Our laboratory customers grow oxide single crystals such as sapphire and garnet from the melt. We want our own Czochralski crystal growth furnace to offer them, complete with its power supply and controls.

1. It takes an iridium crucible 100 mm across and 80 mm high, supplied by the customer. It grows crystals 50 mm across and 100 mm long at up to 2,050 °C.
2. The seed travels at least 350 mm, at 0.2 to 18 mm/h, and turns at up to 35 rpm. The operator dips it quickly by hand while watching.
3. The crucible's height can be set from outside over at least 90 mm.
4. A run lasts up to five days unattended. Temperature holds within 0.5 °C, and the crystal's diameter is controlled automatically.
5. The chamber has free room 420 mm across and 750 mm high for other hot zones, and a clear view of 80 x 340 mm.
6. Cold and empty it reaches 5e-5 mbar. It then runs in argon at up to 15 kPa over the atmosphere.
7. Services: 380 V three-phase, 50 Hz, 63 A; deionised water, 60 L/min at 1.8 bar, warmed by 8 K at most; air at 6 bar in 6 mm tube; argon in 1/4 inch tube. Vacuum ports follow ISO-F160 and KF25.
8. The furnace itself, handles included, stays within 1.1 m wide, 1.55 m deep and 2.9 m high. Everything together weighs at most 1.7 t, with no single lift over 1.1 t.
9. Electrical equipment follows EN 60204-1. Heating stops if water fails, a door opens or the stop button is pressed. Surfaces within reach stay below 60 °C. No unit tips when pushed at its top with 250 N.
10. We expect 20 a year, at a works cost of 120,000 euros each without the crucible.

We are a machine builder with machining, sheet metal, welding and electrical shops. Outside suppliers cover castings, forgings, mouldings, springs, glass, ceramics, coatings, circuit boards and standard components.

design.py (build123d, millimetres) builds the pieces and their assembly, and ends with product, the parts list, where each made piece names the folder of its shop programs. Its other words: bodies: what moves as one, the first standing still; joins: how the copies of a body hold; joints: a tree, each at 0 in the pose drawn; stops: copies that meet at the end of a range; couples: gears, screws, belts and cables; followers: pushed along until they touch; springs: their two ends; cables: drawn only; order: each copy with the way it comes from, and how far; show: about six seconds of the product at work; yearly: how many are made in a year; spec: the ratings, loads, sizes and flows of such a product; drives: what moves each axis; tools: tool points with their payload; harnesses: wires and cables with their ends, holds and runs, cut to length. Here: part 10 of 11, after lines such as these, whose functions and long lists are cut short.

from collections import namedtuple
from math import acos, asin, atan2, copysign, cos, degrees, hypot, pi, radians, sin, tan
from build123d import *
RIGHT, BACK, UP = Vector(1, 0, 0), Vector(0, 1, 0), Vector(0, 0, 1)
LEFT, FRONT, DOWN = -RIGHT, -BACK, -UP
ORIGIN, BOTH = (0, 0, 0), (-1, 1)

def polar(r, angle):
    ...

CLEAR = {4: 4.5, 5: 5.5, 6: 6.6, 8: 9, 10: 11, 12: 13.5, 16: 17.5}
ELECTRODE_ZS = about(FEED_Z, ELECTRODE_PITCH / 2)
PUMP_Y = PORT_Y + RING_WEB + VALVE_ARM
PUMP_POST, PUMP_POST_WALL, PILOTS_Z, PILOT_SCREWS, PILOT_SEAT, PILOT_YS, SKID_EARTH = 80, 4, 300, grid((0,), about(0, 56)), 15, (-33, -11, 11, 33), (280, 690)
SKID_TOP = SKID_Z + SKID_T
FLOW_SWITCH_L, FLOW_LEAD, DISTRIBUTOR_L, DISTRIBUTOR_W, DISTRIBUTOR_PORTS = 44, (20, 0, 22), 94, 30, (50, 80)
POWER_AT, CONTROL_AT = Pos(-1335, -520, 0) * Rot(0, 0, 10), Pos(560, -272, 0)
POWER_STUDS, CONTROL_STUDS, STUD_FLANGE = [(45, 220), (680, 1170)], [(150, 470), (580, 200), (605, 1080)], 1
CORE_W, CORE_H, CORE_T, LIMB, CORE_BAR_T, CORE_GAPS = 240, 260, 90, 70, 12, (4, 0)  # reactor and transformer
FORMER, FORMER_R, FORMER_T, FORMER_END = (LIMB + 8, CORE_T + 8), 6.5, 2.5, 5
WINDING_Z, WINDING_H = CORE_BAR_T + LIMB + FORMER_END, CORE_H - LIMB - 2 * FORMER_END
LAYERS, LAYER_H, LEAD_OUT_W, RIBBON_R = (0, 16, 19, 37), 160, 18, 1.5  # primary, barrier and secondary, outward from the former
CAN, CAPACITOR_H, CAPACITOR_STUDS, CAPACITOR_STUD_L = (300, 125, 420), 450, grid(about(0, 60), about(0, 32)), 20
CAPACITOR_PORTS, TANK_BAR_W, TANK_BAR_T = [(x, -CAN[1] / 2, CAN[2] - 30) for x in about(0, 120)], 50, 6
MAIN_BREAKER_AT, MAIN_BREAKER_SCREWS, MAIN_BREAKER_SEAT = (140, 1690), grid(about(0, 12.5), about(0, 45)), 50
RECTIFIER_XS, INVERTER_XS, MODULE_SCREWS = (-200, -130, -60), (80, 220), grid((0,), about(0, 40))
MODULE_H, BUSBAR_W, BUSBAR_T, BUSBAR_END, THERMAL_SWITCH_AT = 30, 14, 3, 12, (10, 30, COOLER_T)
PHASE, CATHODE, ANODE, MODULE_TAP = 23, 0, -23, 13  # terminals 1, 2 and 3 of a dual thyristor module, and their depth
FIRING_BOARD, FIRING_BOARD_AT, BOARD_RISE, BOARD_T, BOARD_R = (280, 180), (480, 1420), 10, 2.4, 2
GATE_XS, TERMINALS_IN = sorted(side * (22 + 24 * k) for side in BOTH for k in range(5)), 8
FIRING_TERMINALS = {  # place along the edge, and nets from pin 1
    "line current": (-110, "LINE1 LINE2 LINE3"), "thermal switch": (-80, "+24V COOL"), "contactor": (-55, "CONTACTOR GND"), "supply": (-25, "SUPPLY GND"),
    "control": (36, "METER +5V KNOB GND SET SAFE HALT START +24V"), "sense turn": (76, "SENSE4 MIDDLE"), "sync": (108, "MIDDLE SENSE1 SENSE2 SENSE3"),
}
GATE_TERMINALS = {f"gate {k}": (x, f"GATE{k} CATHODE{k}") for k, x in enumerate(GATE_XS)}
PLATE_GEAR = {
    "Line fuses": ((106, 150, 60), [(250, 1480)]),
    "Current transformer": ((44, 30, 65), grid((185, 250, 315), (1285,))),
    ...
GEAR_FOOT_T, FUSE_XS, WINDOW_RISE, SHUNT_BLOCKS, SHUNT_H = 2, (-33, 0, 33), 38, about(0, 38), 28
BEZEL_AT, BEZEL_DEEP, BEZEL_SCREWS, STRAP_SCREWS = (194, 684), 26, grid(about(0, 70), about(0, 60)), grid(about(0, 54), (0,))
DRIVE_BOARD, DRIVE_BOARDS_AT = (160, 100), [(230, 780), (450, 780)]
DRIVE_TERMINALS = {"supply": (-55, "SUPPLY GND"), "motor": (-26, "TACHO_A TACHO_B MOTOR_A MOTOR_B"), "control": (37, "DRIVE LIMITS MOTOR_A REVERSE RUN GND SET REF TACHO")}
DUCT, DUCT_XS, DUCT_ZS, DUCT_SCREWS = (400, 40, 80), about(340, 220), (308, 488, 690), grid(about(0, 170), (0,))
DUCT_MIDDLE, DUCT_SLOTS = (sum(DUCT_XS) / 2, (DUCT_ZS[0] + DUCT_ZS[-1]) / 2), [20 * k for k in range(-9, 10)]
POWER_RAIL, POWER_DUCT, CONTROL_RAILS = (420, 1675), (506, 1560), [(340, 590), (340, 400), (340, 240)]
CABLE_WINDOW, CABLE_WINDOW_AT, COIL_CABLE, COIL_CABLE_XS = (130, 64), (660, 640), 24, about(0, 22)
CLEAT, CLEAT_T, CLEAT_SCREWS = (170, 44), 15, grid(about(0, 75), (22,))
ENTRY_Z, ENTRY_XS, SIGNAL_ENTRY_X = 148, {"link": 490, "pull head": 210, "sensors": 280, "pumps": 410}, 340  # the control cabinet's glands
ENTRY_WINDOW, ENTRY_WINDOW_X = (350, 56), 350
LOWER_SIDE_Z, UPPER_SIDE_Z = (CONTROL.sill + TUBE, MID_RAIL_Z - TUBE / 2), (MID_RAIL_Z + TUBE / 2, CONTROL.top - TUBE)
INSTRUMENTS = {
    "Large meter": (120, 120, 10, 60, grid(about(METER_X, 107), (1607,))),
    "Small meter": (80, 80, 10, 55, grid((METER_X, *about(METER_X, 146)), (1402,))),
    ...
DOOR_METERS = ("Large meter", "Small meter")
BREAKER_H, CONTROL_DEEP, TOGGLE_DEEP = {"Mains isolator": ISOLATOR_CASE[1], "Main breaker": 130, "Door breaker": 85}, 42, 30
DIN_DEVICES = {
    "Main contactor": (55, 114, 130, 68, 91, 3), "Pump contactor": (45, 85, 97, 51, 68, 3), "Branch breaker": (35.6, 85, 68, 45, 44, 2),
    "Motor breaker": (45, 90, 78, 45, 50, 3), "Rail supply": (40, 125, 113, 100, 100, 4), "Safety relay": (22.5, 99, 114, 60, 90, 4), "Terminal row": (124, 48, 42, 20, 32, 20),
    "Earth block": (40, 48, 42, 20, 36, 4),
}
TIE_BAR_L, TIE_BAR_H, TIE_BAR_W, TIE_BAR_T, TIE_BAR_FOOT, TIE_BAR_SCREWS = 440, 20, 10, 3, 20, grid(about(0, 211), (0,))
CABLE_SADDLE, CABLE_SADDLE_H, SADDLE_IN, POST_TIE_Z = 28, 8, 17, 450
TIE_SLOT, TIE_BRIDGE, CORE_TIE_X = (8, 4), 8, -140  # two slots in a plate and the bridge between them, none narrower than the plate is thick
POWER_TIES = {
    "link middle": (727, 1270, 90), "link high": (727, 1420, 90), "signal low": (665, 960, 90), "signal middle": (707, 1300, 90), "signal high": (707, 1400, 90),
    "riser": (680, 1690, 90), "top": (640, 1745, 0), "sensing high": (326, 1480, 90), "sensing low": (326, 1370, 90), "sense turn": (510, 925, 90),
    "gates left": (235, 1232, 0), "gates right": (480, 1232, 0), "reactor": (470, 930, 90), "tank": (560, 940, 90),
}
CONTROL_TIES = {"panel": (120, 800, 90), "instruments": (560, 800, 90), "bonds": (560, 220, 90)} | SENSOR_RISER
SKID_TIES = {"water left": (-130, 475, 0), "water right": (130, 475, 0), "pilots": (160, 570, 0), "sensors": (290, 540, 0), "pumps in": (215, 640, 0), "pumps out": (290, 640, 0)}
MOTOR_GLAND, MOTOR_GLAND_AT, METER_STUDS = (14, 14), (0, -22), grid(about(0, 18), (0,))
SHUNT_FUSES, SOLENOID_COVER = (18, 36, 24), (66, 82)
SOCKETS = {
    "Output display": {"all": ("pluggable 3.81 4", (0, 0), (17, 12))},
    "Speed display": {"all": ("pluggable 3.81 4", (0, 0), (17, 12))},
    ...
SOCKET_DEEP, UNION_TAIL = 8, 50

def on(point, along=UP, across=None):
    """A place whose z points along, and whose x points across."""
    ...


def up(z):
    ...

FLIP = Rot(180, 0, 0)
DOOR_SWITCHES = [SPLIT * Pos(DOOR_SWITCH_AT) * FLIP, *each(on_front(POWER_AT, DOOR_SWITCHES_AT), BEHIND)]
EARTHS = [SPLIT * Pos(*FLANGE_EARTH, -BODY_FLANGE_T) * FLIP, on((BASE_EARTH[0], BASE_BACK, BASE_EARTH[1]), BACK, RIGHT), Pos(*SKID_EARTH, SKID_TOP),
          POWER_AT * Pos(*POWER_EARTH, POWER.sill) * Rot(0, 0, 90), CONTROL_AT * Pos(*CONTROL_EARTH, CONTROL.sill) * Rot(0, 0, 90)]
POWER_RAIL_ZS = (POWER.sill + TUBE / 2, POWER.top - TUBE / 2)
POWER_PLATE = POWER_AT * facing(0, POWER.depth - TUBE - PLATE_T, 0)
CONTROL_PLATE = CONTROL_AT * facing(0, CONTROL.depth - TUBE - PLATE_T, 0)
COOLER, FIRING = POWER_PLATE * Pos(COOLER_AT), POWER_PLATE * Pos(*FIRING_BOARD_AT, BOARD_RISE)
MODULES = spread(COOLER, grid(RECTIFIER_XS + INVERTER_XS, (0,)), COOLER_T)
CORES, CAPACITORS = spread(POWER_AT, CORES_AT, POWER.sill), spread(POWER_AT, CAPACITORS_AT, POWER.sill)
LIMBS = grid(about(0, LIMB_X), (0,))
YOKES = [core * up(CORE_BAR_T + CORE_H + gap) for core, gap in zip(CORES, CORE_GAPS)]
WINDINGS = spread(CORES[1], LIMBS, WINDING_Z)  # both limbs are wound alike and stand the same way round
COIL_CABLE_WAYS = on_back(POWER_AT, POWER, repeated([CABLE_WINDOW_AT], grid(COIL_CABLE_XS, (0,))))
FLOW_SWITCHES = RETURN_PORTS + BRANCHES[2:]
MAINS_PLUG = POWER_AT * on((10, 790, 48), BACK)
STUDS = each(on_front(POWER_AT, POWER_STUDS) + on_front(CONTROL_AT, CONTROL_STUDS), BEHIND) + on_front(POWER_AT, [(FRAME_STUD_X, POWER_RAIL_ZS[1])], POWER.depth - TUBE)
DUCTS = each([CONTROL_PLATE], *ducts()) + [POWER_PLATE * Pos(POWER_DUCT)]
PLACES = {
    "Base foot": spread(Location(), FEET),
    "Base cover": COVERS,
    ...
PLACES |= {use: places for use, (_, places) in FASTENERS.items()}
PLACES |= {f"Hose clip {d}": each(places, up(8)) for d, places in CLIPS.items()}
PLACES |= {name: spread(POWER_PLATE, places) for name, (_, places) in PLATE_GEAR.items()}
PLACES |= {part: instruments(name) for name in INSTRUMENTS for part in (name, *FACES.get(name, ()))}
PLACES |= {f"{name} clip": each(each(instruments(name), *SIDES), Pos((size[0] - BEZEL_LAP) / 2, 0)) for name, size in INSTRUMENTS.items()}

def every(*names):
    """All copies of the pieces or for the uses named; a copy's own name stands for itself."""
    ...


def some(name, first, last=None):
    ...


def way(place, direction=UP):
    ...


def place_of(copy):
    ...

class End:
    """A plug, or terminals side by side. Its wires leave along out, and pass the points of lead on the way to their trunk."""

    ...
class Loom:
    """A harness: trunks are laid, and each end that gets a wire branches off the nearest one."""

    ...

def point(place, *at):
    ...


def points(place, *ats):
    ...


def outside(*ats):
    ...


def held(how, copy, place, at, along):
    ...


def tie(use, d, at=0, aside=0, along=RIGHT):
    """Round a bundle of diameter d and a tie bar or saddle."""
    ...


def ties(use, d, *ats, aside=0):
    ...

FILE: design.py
def slot_ties(d, *uses):
    """Through pairs of slots in a plate."""
    plates = (("Power plate-1", POWER_PLATE, POWER_TIES), ("Control plate-1", CONTROL_PLATE, CONTROL_TIES), ("Pump skid-1", up(SKID_TOP), SKID_TIES))
    return [held("tie", copy, place, (*slots[use][:2], d / 2), Vector(polar(1, slots[use][2]))) for use in uses for copy, place, slots in plates if use in slots]


def gland(copy):
    return held("by", copy, place_of(copy), (0, 0, 7), UP)


def wire_end(copy, label, by, place, lead=(), pins=None, **more):
    """The wires leave along the z of place; its x is the row of pins, or a ring's stud."""
    words = {"on": copy, "by": by, "out": list(way(place)), "row": list(way(place, RIGHT))} | more
    return End(f"{copy} {label}".strip(), place.position, way(place), words, lead, pins and {pin: point(place, *at) for pin, at in pins.items()})


def in_row(labels, pitch, y=0):
    labels = labels.split()
    return {label: (pitch * (k - (len(labels) - 1) / 2), y) for k, label in enumerate(labels)}


def ring(copy, label, size, stud, toward, lead=(), **more):
    return wire_end(copy, label, f"ring M{size}", stud * on(ORIGIN, toward, UP), lead or points(stud, toward * LUG_LEAD + UP * 5), **more)


def strip(name, place, at, along, **more):
    return End(name, point(place, *at), way(place, along), {"by": "strip", "along": list(way(place, along))} | more)


def duct_slot(at, out):
    """The slot by which a wire enters the duct that its terminal faces, if there is one."""
    for duct in DUCTS:
        (x, y, z), toward = point(duct.inverse(), *at), way(duct.inverse(), out).Y
        if abs(x) < DUCT[0] / 2 + DUCT[1] and 0 < -y * toward < DUCT_REACH and 0 < z < 2 * DUCT[2]:
            k = min(range(len(DUCT_SLOTS)), key=lambda k: abs(DUCT_SLOTS[k] - x))
            return f" at slot {k + 1}", points(duct, (DUCT_SLOTS[k], copysign(DUCT[1] / 2, y), min(max(z, 18), DUCT[2] - 14)))
    return "", []


def clamp(copy, label):
    """A screw terminal of a switching device."""
    name, label = copy.rpartition("-")[0], str(label)
    height = BREAKER_H.get(name) or (DIN_DEVICES[name] if name in DIN_DEVICES else PLATE_GEAR[name][0])[1]
    for tier, (side, rise, pitch, labels) in enumerate(CLAMPS[name]):
        if label in labels.split():
            row, pins = place_of(copy) * on((0, side * height / 2, rise), BACK * side, RIGHT), in_row(labels, pitch)
            slot, lead = duct_slot(point(row, *pins[label]), way(row))
            return wire_end(copy, f"row {tier + 1}{slot}", "ferrule", row, lead, pins)[label]


def field(copy, label):
    """A lower clamp of the control cabinet's bottom rail; the cores rise to it in fours."""
    end, label = clamp(copy, label)
    end.name += f" from {(int(label[:-1]) - 1) // 4 * 4 + 1}"
    return end, label


def board_ends(copy, place, size, terminals, side, first=1):
    mouths = {name: (point(place, x, side * (size[1] / 2 - TERMINALS_IN), BOARD_T + 5), way(place, BACK * side)) for name, (x, _) in terminals.items()}
    return {name: End(f"{copy} {name}", *mouths[name], {"board": copy, "ref": f"J{first + k}"}, duct_slot(*mouths[name])[1], nets=nets.split())
            for k, (name, (_, nets)) in enumerate(terminals.items())}


def behind(copy, deep, at=(0, 0)):
    return place_of(copy) * Pos(*at, -deep) * FLIP


def panel_device(copy, *rows, block=""):
    """Screw terminals on the back of a button, lamp or knob."""
    pins = {label: at for k, row in enumerate(rows) for label, at in in_row(row, 5, 6 * k - 3 * (len(rows) - 1)).items()}
    return wire_end(copy, block, "ferrule", behind(copy, TOGGLE_DEEP if copy == "Toggle-1" else CONTROL_DEEP), pins=pins)


def panel_plug(copy, label="all", **more):
    name = copy.rpartition("-")[0]
    by, at, _ = SOCKETS[name][label]
    mouth = behind(copy, INSTRUMENTS[name][3], at)
    return wire_end(copy, label, by, mouth, points(mouth, (0, 0, 35 if by.startswith("pluggable") else 80)), **more)


def meter(copy):
    """Its plus and minus studs."""
    deep = INSTRUMENTS[copy.rpartition("-")[0]][3]
    return [ring(copy, label, 4, stud, BACK)[1] for label, stud in zip(("plus", "minus"), [behind(copy, deep, at) for at in METER_STUDS])]


def stud_ring(k, toward=BACK, lead=(), **more):
    return ring(f"Earth stud-{k}", "", 6, STUDS[k - 1] * up(STUD_FLANGE), toward, lead, **more)


def screw_ring(k, copy, toward=RIGHT, lead=()):
    return ring(copy, "earth", 6, EARTHS[k - 1], toward, lead)


def module_ring(k, pole, toward, label="cable"):
    """Under a terminal screw of a thyristor module, on the busbar if one lies there."""
    rectifier = k < len(RECTIFIER_XS)
    copy = THYRISTORS[k] if pole == PHASE else "Return bar-1" if (pole == ANODE) == rectifier else f"Plus bar-{2 - rectifier}"
    return ring(copy, label, 6, MODULES[k] * Pos(0, pole, MODULE_H + BUSBAR_T * (pole != PHASE)), toward)


def link(name, after, net, size, amps, first, *stations):
    """One wire."""
    loom = Loom(name, after)
    (loom.hang if isinstance(stations[0], int) else loom.lay)(first[0], *stations[:-1], stations[-1][0])
    loom.wire(net, size, amps, first, stations[-1])


LOOMS, LEAD_OUT, LUG_LEAD, FORK_GAP, DUCT_REACH, ALONG_BAR = [], 25, 34, 9, 110, (165, 55, -55, -165)
POLES = " ".join(f"{k + 1}{{0}}" for k in range(DIN_DEVICES["Terminal row"][5]))
# rows of clamps: on top (1) or under (-1), height over the plate, pitch, and their marks from the left
CLAMPS = {
    "Mains isolator": [(-1, 45, 14, "L1 L2 L3 N -"), (-1, 45, 14, "- - - - PE"), (1, 45, 14, "T1 T2 T3 TN TPE")],
    "Main breaker": [(1, 28, 25, "1 3 5"), (-1, 28, 25, "2 4 6")],
    "Door breaker": [(1, 30, 17.8, "1 3 5"), (-1, 30, 17.8, "2 4 6")],
    "Main contactor": [(1, 28, 17.5, "1 3 5"), (1, 52, 17.5, "1b 3b 5b"), (-1, 30, 17.5, "2 4 6"), (-1, 75, 10, "- - A1 A2")],
    "Pump contactor": [(1, 24, 14, "1 3 5"), (-1, 24, 14, "2 4 6"), (1, 44, 10, "A1 A2")],
    "Motor breaker": [(1, 24, 15, "1 3 5"), (-1, 24, 15, "2 4 6")],
    "Branch breaker": [(1, 24, 17.8, "1 3"), (-1, 24, 17.8, "2 4")],
    "Rail supply": [(1, 90, 8, "P1 P2 M1 M2"), (-1, 90, 8, "PE N L")],
    "Safety relay": [(1, 62, 5, "A1 S12 S22 S34"), (1, 78, 5, "13 23 33 41"), (-1, 62, 5, "A2"), (-1, 78, 5, "14 24 34 42")],
    "Terminal row": [(1, 26, 6.2, POLES.format("a")), (-1, 26, 6.2, POLES.format("b"))],
    "Earth block": [(1, 27, 10, "1a 2a 3a 4a"), (1, 38, 10, "5a 6a 7a 8a"), (-1, 27, 10, "1b 2b 3b 4b"), (-1, 38, 10, "5b 6b 7b 8b")],
    "Line fuses": [(1, 30, FUSE_XS[2], "1 3 5"), (-1, 30, FUSE_XS[2], "2 4 6")],
    "Current transformer": [(1, 14, 6, "S1 S2 - - - - -")],
    "Sync transformer": [(1, 30, 8, "n u v w - - U V W")],
}
THYRISTORS, PHASES = every("Rectifier module", "Inverter module"), ("L1", "L2", "L3")
HEAVY, FEEDER, BRANCH, LIGHT = "16 mm2 silicone black", "6 mm2 black", "2.5 mm2 black", "1.5 mm2 black"
FEEDER_N, BRANCH_N = "6 mm2 light blue", "2.5 mm2 light blue"
MAIN_PE, BOND, BRANCH_PE = "16 mm2 green-yellow", "6 mm2 flex green-yellow", "2.5 mm2 green-yellow"
PLUS, MINUS, SIGNAL, FOREIGN = "0.75 mm2 blue", "0.75 mm2 blue-white", "0.5 mm2 blue", "0.5 mm2 orange"  # orange stays live with the door breaker off
CORE_COLOURS = "white brown green yellow grey pink blue red black violet grey-pink red-blue white-green brown-green white-yellow yellow-brown".split()  # DIN 47100
MOTOR_CORES = list(zip(DRIVE_TERMINALS["motor"][1].split(), ("green", "yellow", "brown", "white"), (0.01, 0.01, 1.1, 1.1)))
LINE_AMPS, RECTIFIER_AMPS, LINK_AMPS, FEEDER_AMPS, HEATER_AMPS, PUMP_AMPS = 52, 45, 55, 7, 5.3, 1.5
FURNACE_WIRED, PLATE_WIRED, POWER_WIRED, CONTROL_WIRED, ON_SITE = "Return post-1", every("Busbar screw")[0], "Lock cam-1", every("Panel nut")[0], "Mains plug-1"  # steps of the order
FIRING_ENDS = board_ends("Firing board-1", FIRING, FIRING_BOARD, FIRING_TERMINALS, 1) | board_ends("Firing board-1", FIRING, FIRING_BOARD, GATE_TERMINALS, -1, 9)  # J8 is the programming header
X1, X2, X3, X4 = every("Terminal row")
POWER_PE, SCREEN_PE, CONTROL_PE = every("Earth block")

# Supplies
#   mains 380 V three-phase 63 A: plug, mains cable, isolator, main breaker, contactor, fuses, rectifier
#   link 513 V 55 A: the rectifier's cathodes, shunt, reactor, the inverter's anodes; back from its cathodes by the return bar
#   tank 680 V 800 A at 2.3 kHz: both capacitors on the tank bars, and two water-cooled cables to the transformer, 2 to 1
#   coil 25 kW, 280 V 1600 A: two water-cooled cables, which also carry the coil's water
#   sync transformer 380 V to 18 V, behind a motor breaker set to 1 A
#   control cabinet 380 V 32 A: feeder breaker (a second C32, on the power rail), link cable, door breaker, X3
#   24 V 5 A, three rail supplies, each earthed at its minus: firing board; drive boards and clutch; contactors, lamps, valves and safety relay
# Loads and inputs
#   pull motor 24 V 15 W, spin motor 24 V 25 W: a drive board each, with tachometer; clutch 24 V 8 W: toggle; limit switches: pull drive board; harness "Pull head"
#   vane pump 380 V 550 W, diffusion heater 230 V 1200 W: a contactor each, behind the motor breaker and a branch breaker; harness "Pumps"
#   pyrometer: temperature controller; load cell: balance indicator; Pirani and cold cathode gauges, four pilot valves 24 V 1 W: vacuum indicator; harness "Sensors"
#   water switch, seven flow switches, three door switches and the stop button, in series: safety relay
#   the safety relay drops the main contactor, both drive boards and the diffusion heater's contactor; the clutch and the vane pump, which backs the hot pump, stay on
#   current transformers, sync transformer, the transformer's sense turn, thermal switch, set point 4 to 20 mA: firing board
#   earth: chamber, base, pump skid, frames, doors and instrument panel each have a wire and a screw or stud of their own
#   air 6 bar: fifth fitting of the pilot valves; without air or current, springs shut all four vacuum valves
#   the 5/2 pilot at rest feeds the main valve's closing port: 3800 N against the 2080 N of 1 bar under the plate; the non-return inlet keeps that air in
# Plug-in bridges in the terminal rows
#   X1: 1-2 N, 6-7 +24 V, 8-9 safe, 15-16 0 V, 17-18 and 19-20 sense turn; X2: 6-7 limits; X3: 15-16 L2, 17-18 L3, 19-20 N
#   X4: 1-4 +24 V, 5-9 0 V, 10-11 drives' supply, 12-13 their minus, 15-17 L, 18-20 N; X1 3, X3 8 and X4 14 stay empty between mains and 24 V


# ================================================================ wiring of the power cabinet
def wire_mains():
    loom = Loom("Mains cable", ON_SITE)
    plug, cores = wire_end("Mains plug-1", "", "mould", MAINS_PLUG * FLIP), strip("mains cores", POWER_AT, (766, 300, 1260), UP)
    loom.hang(plug, 620, *points(POWER_AT, (-35, 690, 22), (-85, 520, 16), (-95, 380, 85)), gland("Large gland-1"), 1020, *points(POWER_AT, (70, 297, 145), (230, 270, 86), (650, 270, 86), (745, 285, 160)),
              *ties("mains low", 24, -150, 150), *ties("mains high", 24, -150, 150), cores)
    loom.lay(cores, clamp("Mains isolator-1", "N")[0])
    loom.hang(cores, 215, point(POWER_AT, 715, 290, 1335), clamp("Mains isolator-1", "PE")[0])  # the earth core lets go last
    loom.cable("5x16 rubber cable H07BN4-F", 24, plug, cores, [(net, plug[net], clamp("Mains isolator-1", net), colour, amps) for net, colour, amps in
                                                               zip((*PHASES, "N", "PE"), ("brown", "black", "grey", "blue", "green-yellow"), (*[LINE_AMPS] * 3, HEATER_AMPS, 0))])

    loom = Loom("Isolator to breaker", POWER_WIRED)
    first, last = ([clamp(copy, mark) for mark in marks] for copy, marks in (("Mains isolator-1", ("T1", "T2", "T3")), ("Main breaker-1", "135")))
    loom.lay(first[0][0], *points(POWER_AT, (755, 374, 1540), (732, 374, 1610), (732, 374, 1813)), *ties("feed side", 16, 40, 160), point(POWER_AT, 732, 632, 1813),
             *ties("feed rear", 16, 170, 0, -170), point(POWER_PLATE, MAIN_BREAKER_AT[0], 1813, 28), last[0][0], cover="ties")
    for net, *pins in zip(PHASES, first, last):
        loom.wire(net, HEAVY, LINE_AMPS, *pins)

    loom = Loom("Breaker to contactor", PLATE_WIRED)
    first, last = ([clamp(copy, mark) for mark in marks] for copy, marks in (("Main breaker-1", "246"), ("Main contactor-1", "135")))
    loom.lay(first[0][0], *points(POWER_PLATE, (140, 1570, 28), (199, 1570, 28), (199, 1780, 28), (248, 1780, 28)), last[0][0], cover="ties")
    for net, *pins in zip(PHASES, first, last):
        loom.wire(net, HEAVY, LINE_AMPS, *pins)

    for k, (net, window) in enumerate(zip(PHASES, PLACES["Current transformer"])):
        link(f"Fuse feed {net}", PLATE_WIRED, net, HEAVY, RECTIFIER_AMPS, clamp("Main contactor-1", 2 * k + 2), 53 if k == 1 else 57, clamp("Line fuses-1", 2 * k + 1))
        link(f"Rectifier feed {net}", PLATE_WIRED, net, HEAVY, RECTIFIER_AMPS, clamp("Line fuses-1", 2 * k + 2),
             *points(window, (0, 35, WINDOW_RISE), (0, -35, WINDOW_RISE)), module_ring(k, PHASE, BACK)[1])

    loom = Loom("Taps", PLATE_WIRED)  # short taps from the contactor's second clamps, each guarded by the breaker that it feeds (EN 60204-1, 7.2.8); twin ferrules
    loom.lay(*points(POWER_PLATE, (248, 1772, 52), (470, 1772, 52)))
    for net, mark in zip(PHASES, "135"):
        loom.wire(net, FEEDER, FEEDER_AMPS, clamp("Main contactor-1", f"{mark}b"), clamp("Door breaker-2", mark), clamp("Motor breaker-2", mark))
    loom.wire("L3", FEEDER, 0.5, clamp("Motor breaker-2", 5), clamp("Branch breaker-1", 1))
    loom.wire("N", FEEDER_N, 0.5, clamp(X1, "1a"), clamp("Branch breaker-1", 3))

    loom = Loom("Neutral and earth", POWER_WIRED)
    neutral, earth = clamp("Mains isolator-1", "TN"), clamp("Mains isolator-1", "TPE")
    loom.lay(*points(POWER_PLATE, (320, POWER_DUCT[1], 14), (750, POWER_DUCT[1], 14)), *points(POWER_AT, (775, 560, 1560), (775, 339, 1560)), neutral[0])
    loom.wire("N", FEEDER_N, HEATER_AMPS, neutral, clamp(X1, "1b"))
    loom.wire("PE", MAIN_PE, 0, earth, clamp(POWER_PE, "4b"))

    loom = Loom("Power auxiliaries", PLATE_WIRED)
    loom.lay(*points(POWER_PLATE, *[(x, POWER_DUCT[1] - 12, 14) for x in (320, 700)]))
    loom.wire("PE", BRANCH_PE, 0, clamp(POWER_PE, "1b"), clamp("Rail supply-1", "PE"))
    loom.wire("1L", BRANCH, 0.5, clamp("Branch breaker-1", 2), clamp("Rail supply-1", "L"))
    loom.wire("1N", BRANCH_N, 0.5, clamp("Branch breaker-1", 4), clamp("Rail supply-1", "N"))
    for mark, phase in zip("246", "UVW"):
        loom.wire(f"SYNC {phase}", LIGHT, 0.03, clamp("Motor breaker-2", mark), clamp("Sync transformer-1", phase))

    link("Power frame bond", POWER_WIRED, "PE", MAIN_PE, 0, clamp(POWER_PE, "8a"), *points(POWER_PLATE, (614, 1765, 38), (700, 1765, 38), (700, POWER_RAIL_ZS[1], 2)), stud_ring(6, RIGHT)[1])
    link("Narrow door bond", POWER_WIRED, "PE", BOND, 0, stud_ring(1)[1], 535, *points(POWER_AT, (60, 25, 160), (80, 100, 150), (110, 180, 110)), screw_ring(4, "Power plinth-1")[1])

def wire_converter():
    shunt = [ring("Shunt-1", label, 8, place_of("Shunt-1") * Pos(0, y, SHUNT_H), BACK * side) for label, y, side in zip(("out", "in"), SHUNT_BLOCKS, BOTH)]
    tails = [wire_end(f"Reactor winding-{k + 1}", label, "weld", CORES[0] * Pos(x, side * (FORMER[1] / 2 + 14), WINDING_Z + WINDING_H))
             for k, (x, _) in enumerate(LIMBS) for label, side in zip(("start", "finish"), BOTH)]
    link("Shunt feed", PLATE_WIRED, "DC+", HEAVY, LINK_AMPS, module_ring(2, CATHODE, RIGHT)[1], *points(POWER_PLATE, (410, 1130, 64), (410, 1090, 64), (410, 1048, 34)), shunt[1][1])
    link("Reactor link", "Core bar-1", "REACTOR", HEAVY, LINK_AMPS, tails[1][1], *[tail.at + UP * 45 for tail in tails[1::2]], tails[3][1])

    loom = Loom("Reactor leads", POWER_WIRED)
    anodes, over = module_ring(3, ANODE, FRONT), [held("tie", copy, yoke, (CORE_TIE_X, 0, LIMB + CORE_BAR_T + 8), BACK) for copy, yoke in zip(every("Core bar"), YOKES)]
    loom.lay(anodes, *points(POWER_PLATE, (480, 1045, 57), (470, 975, 4)), *slot_ties(8, "reactor"), *points(POWER_PLATE, (470, 890, 4), (410, 840, 36)))
    loom.lay(shunt[0], *points(POWER_PLATE, (410, 900, 32), (410, 840, 36)))
    loom.hang(point(POWER_PLATE, 410, 840, 36), 570, *points(POWER_AT, (330, 560, 760), (262, 455, 600), (260, 440, 470)), over[1], cover="ties")
    loom.lay(over[1], *points(POWER_AT, (260, 335, 434), (260, 305, 480), (260, 250, 480), (260, 210, 438)), over[0], *points(POWER_AT, (260, 107, 438), (290, 107, 400), (485, 107, 400)), cover="ties")
    for tail in tails[::2]:
        loom.branch(tail, tail.at + UP * 45)
    loom.wire("DC+", HEAVY, LINK_AMPS, shunt[0][1], tails[0][1])
    loom.wire("DC SMOOTH", HEAVY, LINK_AMPS, tails[2][1], anodes[1])

    loom = Loom("Tank leads", POWER_WIRED)
    loom.lay(*points(POWER_PLATE, (550, 1187, 100), (560, 1050, 100), (560, 980, 8)), *slot_ties(16, "tank"), *points(POWER_AT, (560, 649, 850), (570, 585, 570)), cover="ties")
    for k, at in enumerate(CAPACITOR_STUDS[:2]):
        loom.wire(f"TANK {k + 1}", HEAVY, LINK_AMPS, module_ring(3 + k, PHASE, BACK)[1], ring(f"Tank bar-{k + 1}", "", 10, CAPACITORS[1] * Pos(*at, CAPACITOR_H + TANK_BAR_T) * Pos(CLEAR[10] / 2, 0), RIGHT)[1])

    for k, (snubber, module) in enumerate(zip(every("Snubber"), MODULES)):
        (_, h, deep), side, rise = PLATE_GEAR["Snubber"][0], 1 if k == 3 else -1, MODULE_H + 8
        nets = ("DC-", "DC+", PHASES[k]) if k < 3 else ("DC SMOOTH", "DC-", f"TANK {k - 2}")
        loom = Loom(f"Snubber leads {k + 1}", PLATE_WIRED)
        leads = wire_end(snubber, "", "lead", place_of(snubber) * (on((-16, h / 2, deep / 2), BACK, UP) if k < 3 else Pos(0, -39, deep)), pitch=4)
        loom.lay(leads, *points(module, *[(-30, -80, 20)] * (k < 3), (LUG_LEAD * side, -39, rise), (LUG_LEAD * side, PHASE, rise)))
        for pin, (mark, pole) in enumerate((("A", ANODE), ("K", CATHODE), ("AK", PHASE)), 1):
            loom.wire(nets[pin - 1], "1.5 mm2 silicone red", 0.3 if k < 3 else 3.2, leads[pin], module_ring(k, pole, RIGHT * side, mark)[1])

    loom = Loom("Rectifier gate leads", PLATE_WIRED)  # twisted pairs; the inverter's are short, and go straight across
    loom.lay(point(POWER_PLATE, 180, 1232, 4), *slot_ties(8, "gates left", "gates right"), point(POWER_PLATE, 520, 1232, 4))
    for k, name in enumerate(GATE_TERMINALS):
        tabs = wire_end(THYRISTORS[k // 2], name, "spade 2.8", MODULES[k // 2] * on((11 * BOTH[k % 2], 33, 18), BACK), pins=in_row("G K", 5))
        for end in (tabs, FIRING_ENDS[name]):
            end.lead, end.cover = [end.at + end.out * 45], "twisted"
        if k // 2 >= len(RECTIFIER_XS):
            loom = Loom(f"Inverter {name} leads", PLATE_WIRED)
            loom.lay(tabs, *tabs.lead, *FIRING_ENDS[name].lead, FIRING_ENDS[name], cover="twisted")
        for mark, net, colour in zip("GK", FIRING_ENDS[name].nets, ("yellow", "red")):
            loom.wire(net, f"0.5 mm2 silicone {colour}", 0.2, FIRING_ENDS[name][net], tabs[mark])


def wire_water_cooled():
    """Copper rope in a rubber hose, with the cooling water round it."""
    def union(k):
        return wire_end(f"Cable end-{k}", "", "fitting", place_of(f"Cable end-{k}") * up(UNION_TAIL))

    for k, arch in enumerate(([(360, 420, 780), (302, 288, 670)], [(410, 460, 825), (445, 300, 700)])):
        loom, first, last = Loom(f"Primary cable {k + 1}", "Cable end-6"), union(5 + k), union(3 + k)
        loom.hang(first, (605, 720)[k], *points(POWER_AT, *arch), last)
        loom.ready_made("water-cooled cable 120 mm2", COIL_CABLE, first, last, amps=800)

    loom, joined, parted = Loom("Coil cables", "Cable end-2"), Vector(-745, 520, 545), Vector(345, 520, 800)  # tied together, so that their fields cancel
    loom.hang(joined, 805, Vector(-400, 605, 440), held("tie", "Pump post-1", Pos(0, PUMP_Y), (0, PUMP_POST / 2 + COIL_CABLE, POST_TIE_Z), RIGHT), 575, Vector(240, 590, 540), parted, cover="ties")
    for k, inside in enumerate(([(352, 308, 600), (440, 365, 655), (560, 430, 665), (630, 570, 645)], [(545, 320, 610), (672, 560, 635)])):
        first, last = union(7 + k), union(1 + k)
        loom.hang(first, (685, 570)[k], *points(POWER_AT, *inside), held("by", "Cable cleat-1", COIL_CABLE_WAYS[k], (0, 0, CLEAT_T / 2), UP), (290, 268)[k], joined)
        loom.hang(parted, (400, 440)[k], Vector(400, 390, ELECTRODE_ZS[k] - 45), last)
        loom.ready_made("water-cooled cable 120 mm2", COIL_CABLE, first, last, amps=1600)


def flow_switch(k):
    return wire_end(f"Flow switch-{k}", "", "spade 4.8", FLOW_SWITCHES[k - 1] * on(FLOW_LEAD, RIGHT, UP), pitch=10)


def door_switch(k):
    return wire_end(f"Door switch-{k}", "", "M12 4", DOOR_SWITCHES[k - 1] * up(62), keyed="marker sleeves, and the length of each lead")


def wire_power_control():
    loom, board = Loom("Power control", POWER_WIRED), FIRING_ENDS
    control, corner, side, door_side = board["control"], point(POWER_PLATE, 735, 1640, 44), [*ties("power side", 19, 170, 0), tie("power side", 15, -170)], tie("meter door", 15, -170)
    plate = strip("plate cores", Pos(side[0].at) * Rot(POWER_AT.orientation), (0, 40, 0), BACK)
    door, earth = strip("door cores", Pos(door_side.at), (0, 0, 70), UP, body="meter door"), stud_ring(2, RIGHT)
    loom.lay(*points(POWER_PLATE, (320, POWER_DUCT[1], 44), (735, POWER_DUCT[1], 44)), corner, point(POWER_PLATE, 680, 1650, 6), *slot_ties(11, "riser"),
             point(POWER_PLATE, 680, 1745, 5.5), *slot_ties(11, "top"), point(POWER_PLATE, 470, 1745, 5.5), *points(POWER_PLATE, (436, 1763, 6), (436, 1763, 90)))
    loom.lay(corner, point(POWER_AT, 769, 570, 1640), plate, cover="spiral")
    loom.hang(plate, *side)
    loom.hang(side[-1], 760, *points(POWER_AT, (740, 100, 1580), (725, 95, 1150), (728, 65, 1060)), door_side, cover="spiral")  # the upright run twists as the door opens
    loom.hang(door_side, door_side.at + UP * 20, door)
    loom.lay(earth, *earth.lead, door_side.at + UP * 20)
    loom.lay(door, *ties("meter door", 11, 0, 170), cover="ties")
    for z, x in ((1550, 389), (1345, 350), (1245, 407)):
        loom.branch(*points(POWER_AT, (x, 80, z), (700, 80, z)), cover="ties")
    sense = wire_end("Secondary winding-2", "sense turn", "lead", WINDINGS[1] * Pos(67, 0, LAYER_H), pitch=3)
    rod = held("tie", "Tie rod-4", POWER_AT, (567.5, 370, 375), UP)
    loom.lay(sense, *points(POWER_AT, (552, 370, 335), (567.5, 370, 355)), rod, cover="twisted")
    loom.hang(rod, 665, *points(POWER_AT, (562, 395, 402), (550, 430, 425), (515, 470, 560), (505, 610, 810)), *slot_ties(5, "sense turn"), cover="twisted")
    loom.branch(*slot_ties(5, "sense turn"), *points(POWER_PLATE, (510, 950, 3), (500, 985, 62), (432, 985, 62), (440, 1060, 75), (440, 1190, 75), (345, 1275, 60), (345, 1325, 35), (326, 1335, 12)),
                *slot_ties(8, "sensing low", "sensing high"), point(POWER_PLATE, 326, 1525, 30), cover="ties")
    loom.branch(*points(POWER_PLATE, (175, 1335, 12), (300, 1335, 12)))
    head = ties("power head", 13, -170, 170)
    loom.lay(*points(POWER_AT, (70, 275, 372), (135, 275, 372), (150, 170, 372), (206, 65, 372)), *ties("mullion low", 9, -170, 170), tie("mullion high", 9, -170), tie("mullion high", 13, 170),
             point(POWER_AT, 230, 95, 1813), *head)
    loom.hang(head[1], 360, *points(POWER_AT, (715, 125, 1805), (745, 200, 1720), (755, 265, 1660)), side[1], cover="ties")

    loom.wire("SUPPLY", PLUS, 1.5, clamp("Rail supply-1", "P1"), board["supply"]["SUPPLY"])
    loom.wire("GND", MINUS, 1.5, clamp("Rail supply-1", "M1"), board["supply"]["GND"])
    loom.wire("GND>PE", BRANCH_PE, 0, clamp("Rail supply-1", "M2"), clamp(POWER_PE, "1a"))
    loom.wire("CONTACTOR", PLUS, 0.3, board["contactor"]["CONTACTOR"], clamp("Main contactor-1", "A1"))
    loom.wire("GND", MINUS, 0.3, board["contactor"]["GND"], clamp("Main contactor-1", "A2"))
    for net, mark in zip(board["sync"].nets, "nuvw"):
        loom.wire(net, "0.5 mm2 red", 0.01, clamp("Sync transformer-1", mark), board["sync"][net])
    for net, copy in zip(board["line current"].nets, every("Current transformer")):
        loom.wire(net, "0.75 mm2 red", 0.1, clamp(copy, "S1"), board["line current"][net])
    loom.wire("STAR", "0.75 mm2 red", 0.1, *[clamp(copy, "S2") for copy in every("Current transformer")])
    thermal = wire_end("Thermal switch-1", "", "spade 4.8", COOLER * Pos(THERMAL_SWITCH_AT) * up(11), pitch=9)
    for pin, net in enumerate(board["thermal switch"].nets, 1):
        loom.wire(net, "0.5 mm2 silicone blue", 0.01, thermal[pin], board["thermal switch"][net])

    # the door: link current, tank voltage; line voltage, frequency, set point; start, halt, power
    amps, tank, mains, frequency, demand = map(meter, every(*DOOR_METERS))
    start, halt = (panel_device(copy, contact, "X1 X2") for copy, contact in zip(every("Square button"), ("13 14", "11 12")))
    knob = panel_device("Power knob-1", "1 2 3")
    fuses = wire_end("Shunt-1", "sense", "ferrule", place_of("Shunt-1") * on((PLATE_GEAR["Shunt"][0][0] / 2 + SHUNT_FUSES[0] / 2, 0, SHUNT_FUSES[2]), UP, BACK), pitch=12)
    for k, net in enumerate(board["sense turn"].nets):
        loom.wire(net, "0.75 mm2 silicone red", 0.01, sense[k + 1], clamp(X1, f"{17 + 2 * k}b"))
        loom.wire(net, "0.5 mm2 red", 0.01, clamp(X1, f"{18 + 2 * k}b"), board["sense turn"][net])
        loom.wire(f"SHUNT {k + 1}", "1 mm2 silicone black", 0.01, fuses[k + 1], amps[k])
    loom.feed("16x0.5 grey robot cable", 10, plate, door, 0.04, *[(net, control[net], *pins) for net, *pins in (
                  ("METER", frequency[0]), ("+5V", knob[3]), ("KNOB", knob[2]), ("GND", knob[1]), ("GND", frequency[1], demand[0]), ("START", start[14]), ("HALT", halt[12]))],
              *[(net, clamp(X1, pole), *pins) for net, pole, *pins in (
                  ("SET BACK", "5a", demand[1]), ("+24V", "7a", halt[11], start[13]), ("SAFE", "9a", halt["X1"]), *zip(board["sense turn"].nets, ("17a", "19a"), tank))],
              ("SENSE1", clamp("Sync transformer-1", "u"), mains[0]), ("SENSE2", clamp("Sync transformer-1", "v"), mains[1]),
              ("CONTACTOR", clamp("Main contactor-1", "A1"), start["X1"]), ("GND", clamp("Main contactor-1", "A2"), halt["X2"], start["X2"]))
    loom.wire("PE", BOND, 0, clamp(POWER_PE, "2a"), earth[1])
    for net, pole, current in (("SET", "4a", 0.02), ("+24V", "6a", 0.35), ("SAFE", "8a", 0.3)):
        loom.wire(net, SIGNAL, current, control[net], clamp(X1, pole))

    # the interlock chain: two flow switches, then each door switch feeds the next
    for k, poles in ((6, ("10a", "11a")), (7, ("11b", "12a"))):
        reed = flow_switch(k)
        reed.lead = [reed.at + reed.out * 35]
        loom.cable("2x0.5 cable", 5, reed, plate, [(f"WATER {k + n}", reed[n + 1], clamp(X1, pole), colour, 0.1) for n, (pole, colour) in enumerate(zip(poles, ("brown", "blue")))])
    for k, nets, poles in ((2, ("WATER 8", "0V", "DOORS 1"), ("12b", "15a", "13a")), (3, ("DOORS 1", "0V", "DOORS 2"), ("13b", "16a", "14a"))):
        plug = door_switch(k)
        plug.lead = [plug.at + plug.out * 75 + UP * rise for rise in (0, 50)]
        loom.cable("3x0.34 cable", 4.8, plug, plate, [(net, plug[pin], clamp(X1, pole), colour, 0.1) for net, pin, pole, colour in zip(nets, "134", poles, ("brown", "blue", "black"))])


# ================================================================ wiring between and in the cabinets
def entry(x, d):
    """Behind one of the control cabinet's glands: the tie, and the end of the jackets."""
    return tie("entry", d, x - ENTRY_WINDOW_X, along=BACK), strip("entry cores", CONTROL_PLATE, (x, LOWER_SIDE_Z[0] + TIE_BAR_H + d / 2, 5), UP)


def spread_cores(loom, cores, rise, *xs):
    """Under the bottom rail, to both sides."""
    stem = cores.at + FRONT * rise
    left, right = (Vector(CONTROL_AT.position.X + x, stem.Y, stem.Z) for x in xs)
    loom.lay(left, stem, right)
    loom.lay(cores, stem)


def wire_links():
    loom = Loom("Link cable", ON_SITE)
    first, (anchor, last) = strip("feeder cores", POWER_PLATE, (727, 1470, 10), BACK), entry(ENTRY_XS["link"], 20)
    floor_side, door_side = tie("control floor", 18, -130), tie("breaker door", 18, -170)
    loom.lay(*points(POWER_PLATE, (310, POWER_DUCT[1], 29), (727, POWER_DUCT[1], 29)), first)
    loom.hang(first, *slot_ties(20, "link high", "link middle"), 630, *points(POWER_AT, (722, 595, 1130), (705, 570, 950), (718, 600, 800)), gland("Large gland-2"),
              3950, *points(POWER_AT, (620, 830, 750), (450, 840, 550), (420, 860, 150)), *outside((-1000, 700, 10), (-330, 1100, 10), (450, 1100, 10), (1050, 650, 10)), gland("Large gland-3"), anchor, last)
    loom.lay(last, *points(CONTROL_PLATE, *[(x, ENTRY_Z, 62) for x in (ENTRY_XS["link"], 380)]), *points(CONTROL_AT, (380, 340, 107), (380, 190, 107)), tie("control floor", 18, -20), floor_side, cover="sleeve")
    loom.hang(floor_side, 450, *points(CONTROL_AT, (135, 150, 150), (100, 60, 290)), door_side, cover="spiral")
    loom.hang(last, 150, point(CONTROL_PLATE, 515, 165, 55), field(CONTROL_PE, "4b")[0])
    loom.lay(door_side, tie("breaker door", 14, -30), tie("breaker door", 10, 110), cover="ties")
    for mark, z in (("1", 790), ("2", 580)):
        loom.branch(clamp("Door breaker-1", mark)[0], *points(CONTROL_AT, (BEZEL_AT[0], 50, z), (110, 40, z)))
    loom.cable("5x6 rubber cable H07RN-F", 20, first, last, [
        *[(f"2{net}", clamp("Door breaker-2", 2 * k + 2), clamp("Door breaker-1", 2 * k + 1), f"flex {colour}", FEEDER_AMPS) for k, (net, colour) in enumerate(zip(PHASES, ("brown", "black", "grey")))],
        ("N", clamp(X1, "2b"), field(X3, "19b"), "blue", HEATER_AMPS), ("PE", clamp(POWER_PE, "6b"), field(CONTROL_PE, "4b"), "green-yellow", 0)])
    for net, mark, pole in zip(PHASES, "246", ("14b", "15b", "17b")):
        loom.wire(f"3{net}", "6 mm2 flex black", FEEDER_AMPS, clamp("Door breaker-1", mark), field(X3, pole))
    loom.wire("PE", BOND, 0, field(CONTROL_PE, "7b"), stud_ring(3, LEFT)[1])
    for end, _ in loom.ends.values():
        end.cover = "sleeve" if end.name.startswith(X3) else None

    loom = Loom("Signal link", ON_SITE)
    first, last = strip("signal cores", POWER_PLATE, (707, 1470, 4.5), BACK), strip("entry cores", CONTROL_PLATE, (SIGNAL_ENTRY_X, ENTRY_Z, 5), UP)
    loom.lay(*points(POWER_PLATE, (460, POWER_DUCT[1], 62), (722, POWER_DUCT[1], 62), (712, 1525, 45)), first)
    loom.hang(first, *slot_ties(9, "signal high", "signal middle"), 365, point(POWER_PLATE, 690, 1130, 40), *slot_ties(9, "signal low"), 290, point(POWER_AT, 660, 605, 810), gland("Small gland-3"),
              3450, *points(POWER_AT, (600, 765, 720), (550, 765, 550), (550, 790, 150)), *outside((-830, 630, 5), (-300, 990, 5), (380, 990, 5), (900, 650, 30)), gland("Small gland-4"), last)
    spread_cores(loom, last, 21, 310, 355)
    loom.cable("8x0.5 screened twisted pair cable", 9, first, last, [(net, clamp(X1, f"{near}b"), field(X3, f"{far}b"), colour, amps) for net, near, far, colour, amps in (
        ("SET", 4, 6, "white", 0.02), ("SET BACK", 5, 7, "brown", 0.02), ("+24V", 6, 4, "green", 0.35), ("SAFE", 8, 5, "yellow", 0.35),
        ("WATER 6", 10, 1, "grey", 0.1), ("DOORS 2", 14, 2, "pink", 0.1), ("0V", 15, 3, "blue", 0.1))] + [("SCREEN", clamp(POWER_PE, "7b"), last[8], "clear", 0)])


def duct_trunks(loom, x, rise, *strips):
    """Along the three level ducts, joined by the upright one at x."""
    loom.lay(*points(CONTROL_PLATE, *[(x, z, rise) for z in DUCT_ZS]))
    for k, z in enumerate(DUCT_ZS):
        loom.lay(point(CONTROL_PLATE, x, z, rise), *strips[k:k + 1], point(CONTROL_PLATE, sum(DUCT_XS) - x, z, rise))
    return point(CONTROL_PLATE, x, DUCT_ZS[-1], rise)


def wire_control_mains():
    loom, door = Loom("Control mains", CONTROL_WIRED), stud_ring(4, after="Lock cam-3")
    loom.lay(duct_trunks(loom, DUCT_XS[1], 22), point(CONTROL_PLATE, DUCT_XS[1], 730, 22), *slot_ties(15, "instruments"), *points(CONTROL_AT, (560, 485, 920), (651, 485, 1075)),
             *ties("control right", 15, 150, -10), *ties("control right", 5, -170), cover="ties")
    loom.branch(*points(CONTROL_AT, (258, 220, 1277), (335, 220, 1141), (600, 220, 1075)), cover="ties")
    loom.lay(*points(CONTROL_PLATE, (DUCT_XS[1], DUCT_ZS[0], 22), (DUCT_XS[1], 270, 22)), *slot_ties(8, "bonds"))
    loom.lay(*slot_ties(8, "bonds"), *points(CONTROL_AT, (560, 490, 130), (530, 440, 84), (430, 260, 84), (420, 190, 101)), tie("control floor", 5, 160))
    loom.hang(tie("control floor", 5, 160), 310, *points(CONTROL_AT, (560, 150, 115), (580, 30, 130)), door)
    for net, pole, mark in zip(PHASES, ("14a", "15a", "17a"), (1, 3, 5)):
        loom.wire(f"3{net}", FEEDER, PUMP_AMPS, clamp(X3, pole), clamp("Motor breaker-1", mark))
        loom.wire(f"4{net}", LIGHT, PUMP_AMPS, clamp("Motor breaker-1", mark + 1), clamp("Pump contactor-1", mark))
    for phase, mark, pole in zip("UVW", "246", ("9a", "10a", "11a")):
        loom.wire(f"PUMP {phase}", LIGHT, PUMP_AMPS, clamp("Pump contactor-1", mark), clamp(X3, pole))
    for breaker, net, live, neutral, amps in (("Branch breaker-2", "3L2", "16a", "19a", 2), ("Branch breaker-3", "3L3", "18a", "20a", HEATER_AMPS)):
        loom.wire(net, FEEDER, amps, clamp(X3, live), clamp(breaker, 1))
        loom.wire("N", FEEDER_N, amps, clamp(X3, neutral), clamp(breaker, 3))
    plugs = [panel_plug(copy, "mains") for copy in every("Temperature controller", "Balance indicator", "Vacuum indicator")]
    for k, (mark, size) in enumerate((("L", BRANCH), ("N", BRANCH_N))):
        loom.wire(f"5{mark}", size, HEATER_AMPS, clamp("Branch breaker-3", 2 * k + 2), clamp("Pump contactor-2", 2 * k + 1))
        loom.wire(f"HEATER {mark}", size, HEATER_AMPS, clamp("Pump contactor-2", 2 * k + 2), clamp(X3, f"{12 + k}a"))
        feed, *ways = [clamp(X4, f"{15 + 3 * k + n}{side}") for side in "ba" for n in range(3)]
        loom.wire(f"6{mark}", size, 2, clamp("Branch breaker-2", 2 * k + 2), feed)
        for pins in zip(ways, [clamp(copy, mark) for copy in some("Rail supply", 2, 3)] + [plug[k + 1] for plug in plugs]):
            loom.wire(f"6{mark}", size, 0.6, *pins)
    for k, pin in enumerate([clamp(copy, "PE") for copy in some("Rail supply", 2, 3)] + [plug[3] for plug in plugs], 1):
        loom.wire("PE", BRANCH_PE, 0, clamp(CONTROL_PE, f"{k}a"), pin)
    for mark, end in (("6a", stud_ring(5, BACK, points(CONTROL_AT, (605, 7, 1050), (605, 60, 1050), (656, 60, 1075)))), ("7a", door), ("8a", screw_ring(5, "Control plinth-1"))):
        loom.wire("PE", BOND, 0, clamp(CONTROL_PE, mark), end[1])

def wire_control():
    def relay(mark):
        return clamp("Safety relay-1", mark)

    loom = Loom("Control 24 V", CONTROL_WIRED)
    terminals, relays, supplies = (strip(f"duct {k + 1} cores", CONTROL_PLATE, (170, z, 43), RIGHT) for k, z in enumerate(DUCT_ZS))
    low, middle, high = (strip(f"panel {k + 1} cores", Pos(tie("panel", 16, at).at), ORIGIN, UP) for k, at in enumerate((-130, 10, 125)))
    side = ties("control left", 17, 150, -10, -130, aside=-8)
    loom.hang(duct_trunks(loom, DUCT_XS[0], 43, terminals, relays, supplies), 125, *slot_ties(17, "panel"), 375, *points(CONTROL_AT, (115, 500, 930), (75, 518, 1020)), *side,
              490, *points(CONTROL_AT, (90, 60, 1068), (330, 40, 1062)), tie("panel", 16, -170), low, cover="ties")
    for k, (first, *last) in enumerate(((low, tie("panel", 16, -20), middle), (middle, high))):
        loom.hang(first, *last)
        loom.lay(first, *points(CONTROL_AT, *[(x, 95, 1205 + 140 * k) for x in (435, 545)]), cover="ties")
    loom.lay(high, tie("panel", 13, 150))
    for x, y, z in ((148, 85, 1510), (121, 85, 1450), (560, 85, 1518), (230, 195, 1335)):
        loom.branch(*points(CONTROL_AT, (x, y, z), (410 + copysign(25, x - 410), y, z)), cover="ties")
    manual, gain, *speeds = (panel_device(copy, "1 2 3") for copy in every("Set knob"))
    pump, heater = (panel_device(copy, "13 14", "X1 X2") for copy in some("Red button", 1, 2))
    runs = [panel_device(copy, "13 14", "23 24", "") for copy in some("Red button", 3, 4)]
    lamps = [panel_device(copy, "", "", "X1 X2", block="lamp") for copy in some("Red button", 3, 4)]
    tripped, released = (panel_device(copy, "X1 X2") for copy in every("Signal lamp"))
    stop, toggle = panel_device("Stop button-1", "11 12", "21 22"), panel_device("Toggle-1", "11 14", "21 22")
    output, *displays = (panel_plug(copy, keyed="coding pins") for copy in every("Output display", "Speed display"))
    controller, weight, valves = panel_plug("Temperature controller-1", "signals"), panel_plug("Balance indicator-1", "output"), panel_plug("Vacuum indicator-1", "valve supply")
    needle = meter("Output meter-1")

    # drives and clutch, on the second supply
    loom.wire("DRIVES 24V", PLUS, 2, clamp("Rail supply-2", "P1"), relay(13))
    loom.wire("SUPPLY", PLUS, 2, relay(14), clamp(X4, "10b"))
    loom.wire("GND", MINUS, 2.4, clamp("Rail supply-2", "M1"), clamp(X4, "12b"))
    loom.wire("GND>PE", BRANCH_PE, 0, clamp("Rail supply-2", "M2"), clamp(SCREEN_PE, "5a"))
    loom.wire("GND", SIGNAL, 0.35, clamp(X4, "13b"), clamp(X2, "14a"))
    loom.wire("GND", SIGNAL, 0.02, runs[0][23], released["X2"])
    for k, name in enumerate(("PULL", "SPIN")):
        supply, motor, control = board_ends(f"Drive board-{k + 1}", PLACES["Drive board"][k], DRIVE_BOARD, DRIVE_TERMINALS, -1).values()
        loom.wire("SUPPLY", PLUS, 1.2, clamp(X4, f"{10 + k}a"), supply["SUPPLY"])
        loom.wire("GND", MINUS, 1.2, clamp(X4, f"{12 + k}a"), supply["GND"])
        for n, (net, _, amps) in enumerate(MOTOR_CORES):
            loom.wire(f"{name} {net}", PLUS, amps, motor[net], clamp(X2, f"{8 * k + n + 1}a"))
        loom.feed("6x0.25 grey cable", 5.2, supplies, (middle, low)[k], 0.05, *[(net if net == "GND" else f"{name} {net}", control[net], *pins) for net, *pins in (
            ("REF", speeds[k][3]), ("SET", speeds[k][2]), ("TACHO", displays[k][3]), ("REVERSE", controller[11 + 2 * k]), ("RUN", (toggle[22], runs[1][14])[k]),
            ("GND", controller[10 + 2 * k], displays[k][4], speeds[k][1], runs[k][13], displays[k][2], runs[k][23]))])
        loom.wire(f"{name} LAMP", SIGNAL, 0.02, runs[k][24], lamps[k]["X2"])
        if k:  # the seed's turn has no limits
            loom.wire("SPIN MOTOR_A", SIGNAL, 1.1, control["DRIVE"], motor["MOTOR_A"])
        else:  # the pull motor stops while the clutch is open
            loom.wire("PULL ON", SIGNAL, 0.02, toggle[21], runs[k][14])
            for net, pole in (("DRIVE", "5a"), ("LIMITS", "6a"), ("MOTOR_A", "8a")):
                loom.wire(f"PULL {net}", SIGNAL, 0.7, control[net], clamp(X2, pole))

    # safety relay, contactors and lamps, on the third
    loom.wire("24V", PLUS, 1.2, clamp("Rail supply-3", "P1"), clamp(X4, "1a"))
    loom.wire("0V", MINUS, 1.2, clamp("Rail supply-3", "M1"), clamp(X4, "5a"))
    loom.wire("0V>PE", BRANCH_PE, 0, clamp("Rail supply-3", "M2"), clamp(SCREEN_PE, "8a"))
    for net, *pins in [
        ("24V", clamp(X4, "1b"), relay("A1")), ("24V", clamp(X4, "2b"), relay(41), relay("S34")), ("24V", clamp(X4, "3b"), clamp(X2, "19a")),
        ("0V", clamp(X4, "5b"), relay("A2")), ("0V", clamp(X4, "6b"), clamp("Pump contactor-1", "A2")), ("0V", clamp(X4, "7b"), clamp("Pump contactor-2", "A2")),
        ("0V", clamp(X4, "8b"), clamp(X2, "17a")), ("0V", clamp(X4, "9b"), clamp(X3, "3a")),
        ("HEATER ON", relay(24), clamp("Pump contactor-2", "A1")), ("WATER 6", clamp(X2, "20a"), clamp(X3, "1a")), ("DOORS 2", clamp(X3, "2a"), clamp(X2, "18a")),
    ]:
        loom.wire(net, SIGNAL, 0.25, *pins)
    loom.hang(side[0], 205, valves)
    loom.feed("2x0.5 grey cable", 5, supplies, valves, 0.25, ("24V", clamp(X4, "2a"), valves[1]), ("0V", clamp(X4, "6a"), valves[2]))
    loom.feed("3x0.5 grey cable", 5.1, supplies, high, 0.5, ("DRIVES 24V", clamp("Rail supply-2", "P2"), toggle[11], displays[0][1], lamps[0]["X1"], displays[1][1], lamps[1]["X1"]),
              ("24V", clamp(X4, "3a"), heater[13], pump[13], output[1]), ("0V", clamp(X4, "7a"), tripped["X2"], heater["X2"], pump["X2"], output[2]))
    loom.feed("7x0.5 grey cable", 6.4, relays, high, 0.25, ("PUMP ON", clamp("Pump contactor-1", "A1"), pump[14]), ("PUMP ON", clamp("Pump contactor-1", "A1"), pump["X1"]),
              ("HEATER ASKED", relay(23), heater[14]), ("HEATER ON", clamp("Pump contactor-2", "A1"), heater["X1"]),
              ("TRIPPED", relay(42), tripped["X1"]), ("STOP A", relay("S12"), stop[12]), ("STOP B", relay("S22"), stop[22]))
    loom.feed("5x0.5 grey cable", 6.2, terminals, middle, 0.35, ("CLUTCH", clamp(X2, "13a"), released["X1"], toggle[14]), ("GUARD A", clamp(X2, "15a"), stop[11]),
              ("GUARD B", clamp(X2, "16a"), stop[21]), ("SET", clamp(X3, "6a"), needle[1]), ("SET BACK", clamp(X3, "7a"), controller[2]))
    loom.wire("+24V", FOREIGN, 0.35, clamp(X3, "4a"), relay(33))
    loom.wire("SAFE", FOREIGN, 0.35, relay(34), clamp(X3, "5a"))

    # the controller's loop of 4 to 20 mA passes display and meter; weight and two knobs are its inputs
    for net, *pins in [
        ("LOOP 1", controller[1], output[3]), ("LOOP 2", output[4], needle[0]),
        ("WEIGHT", weight[1], controller[3]), ("WEIGHT BACK", weight[2], controller[4]), ("KNOBS", controller[5], manual[3], gain[3]),
        ("MANUAL", controller[6], manual[2]), ("GAIN", controller[7], gain[2]), ("KNOBS BACK", controller[8], manual[1]), ("KNOBS BACK", controller[9], gain[1]),
    ]:
        loom.wire(net, "0.5 mm2 white", 0.02, *pins)


# ================================================================ wiring of the furnace
def sleeved(loom, name, anchor, first, length, *floor):
    """Over the floor and through its gland."""
    mouth = gland(f"Large gland-{3 + list(ENTRY_XS).index(name)}")
    loom.hang(first, length, *outside(*floor), mouth.at + Vector(0, 120, -50), mouth, anchor, cover="sleeve")
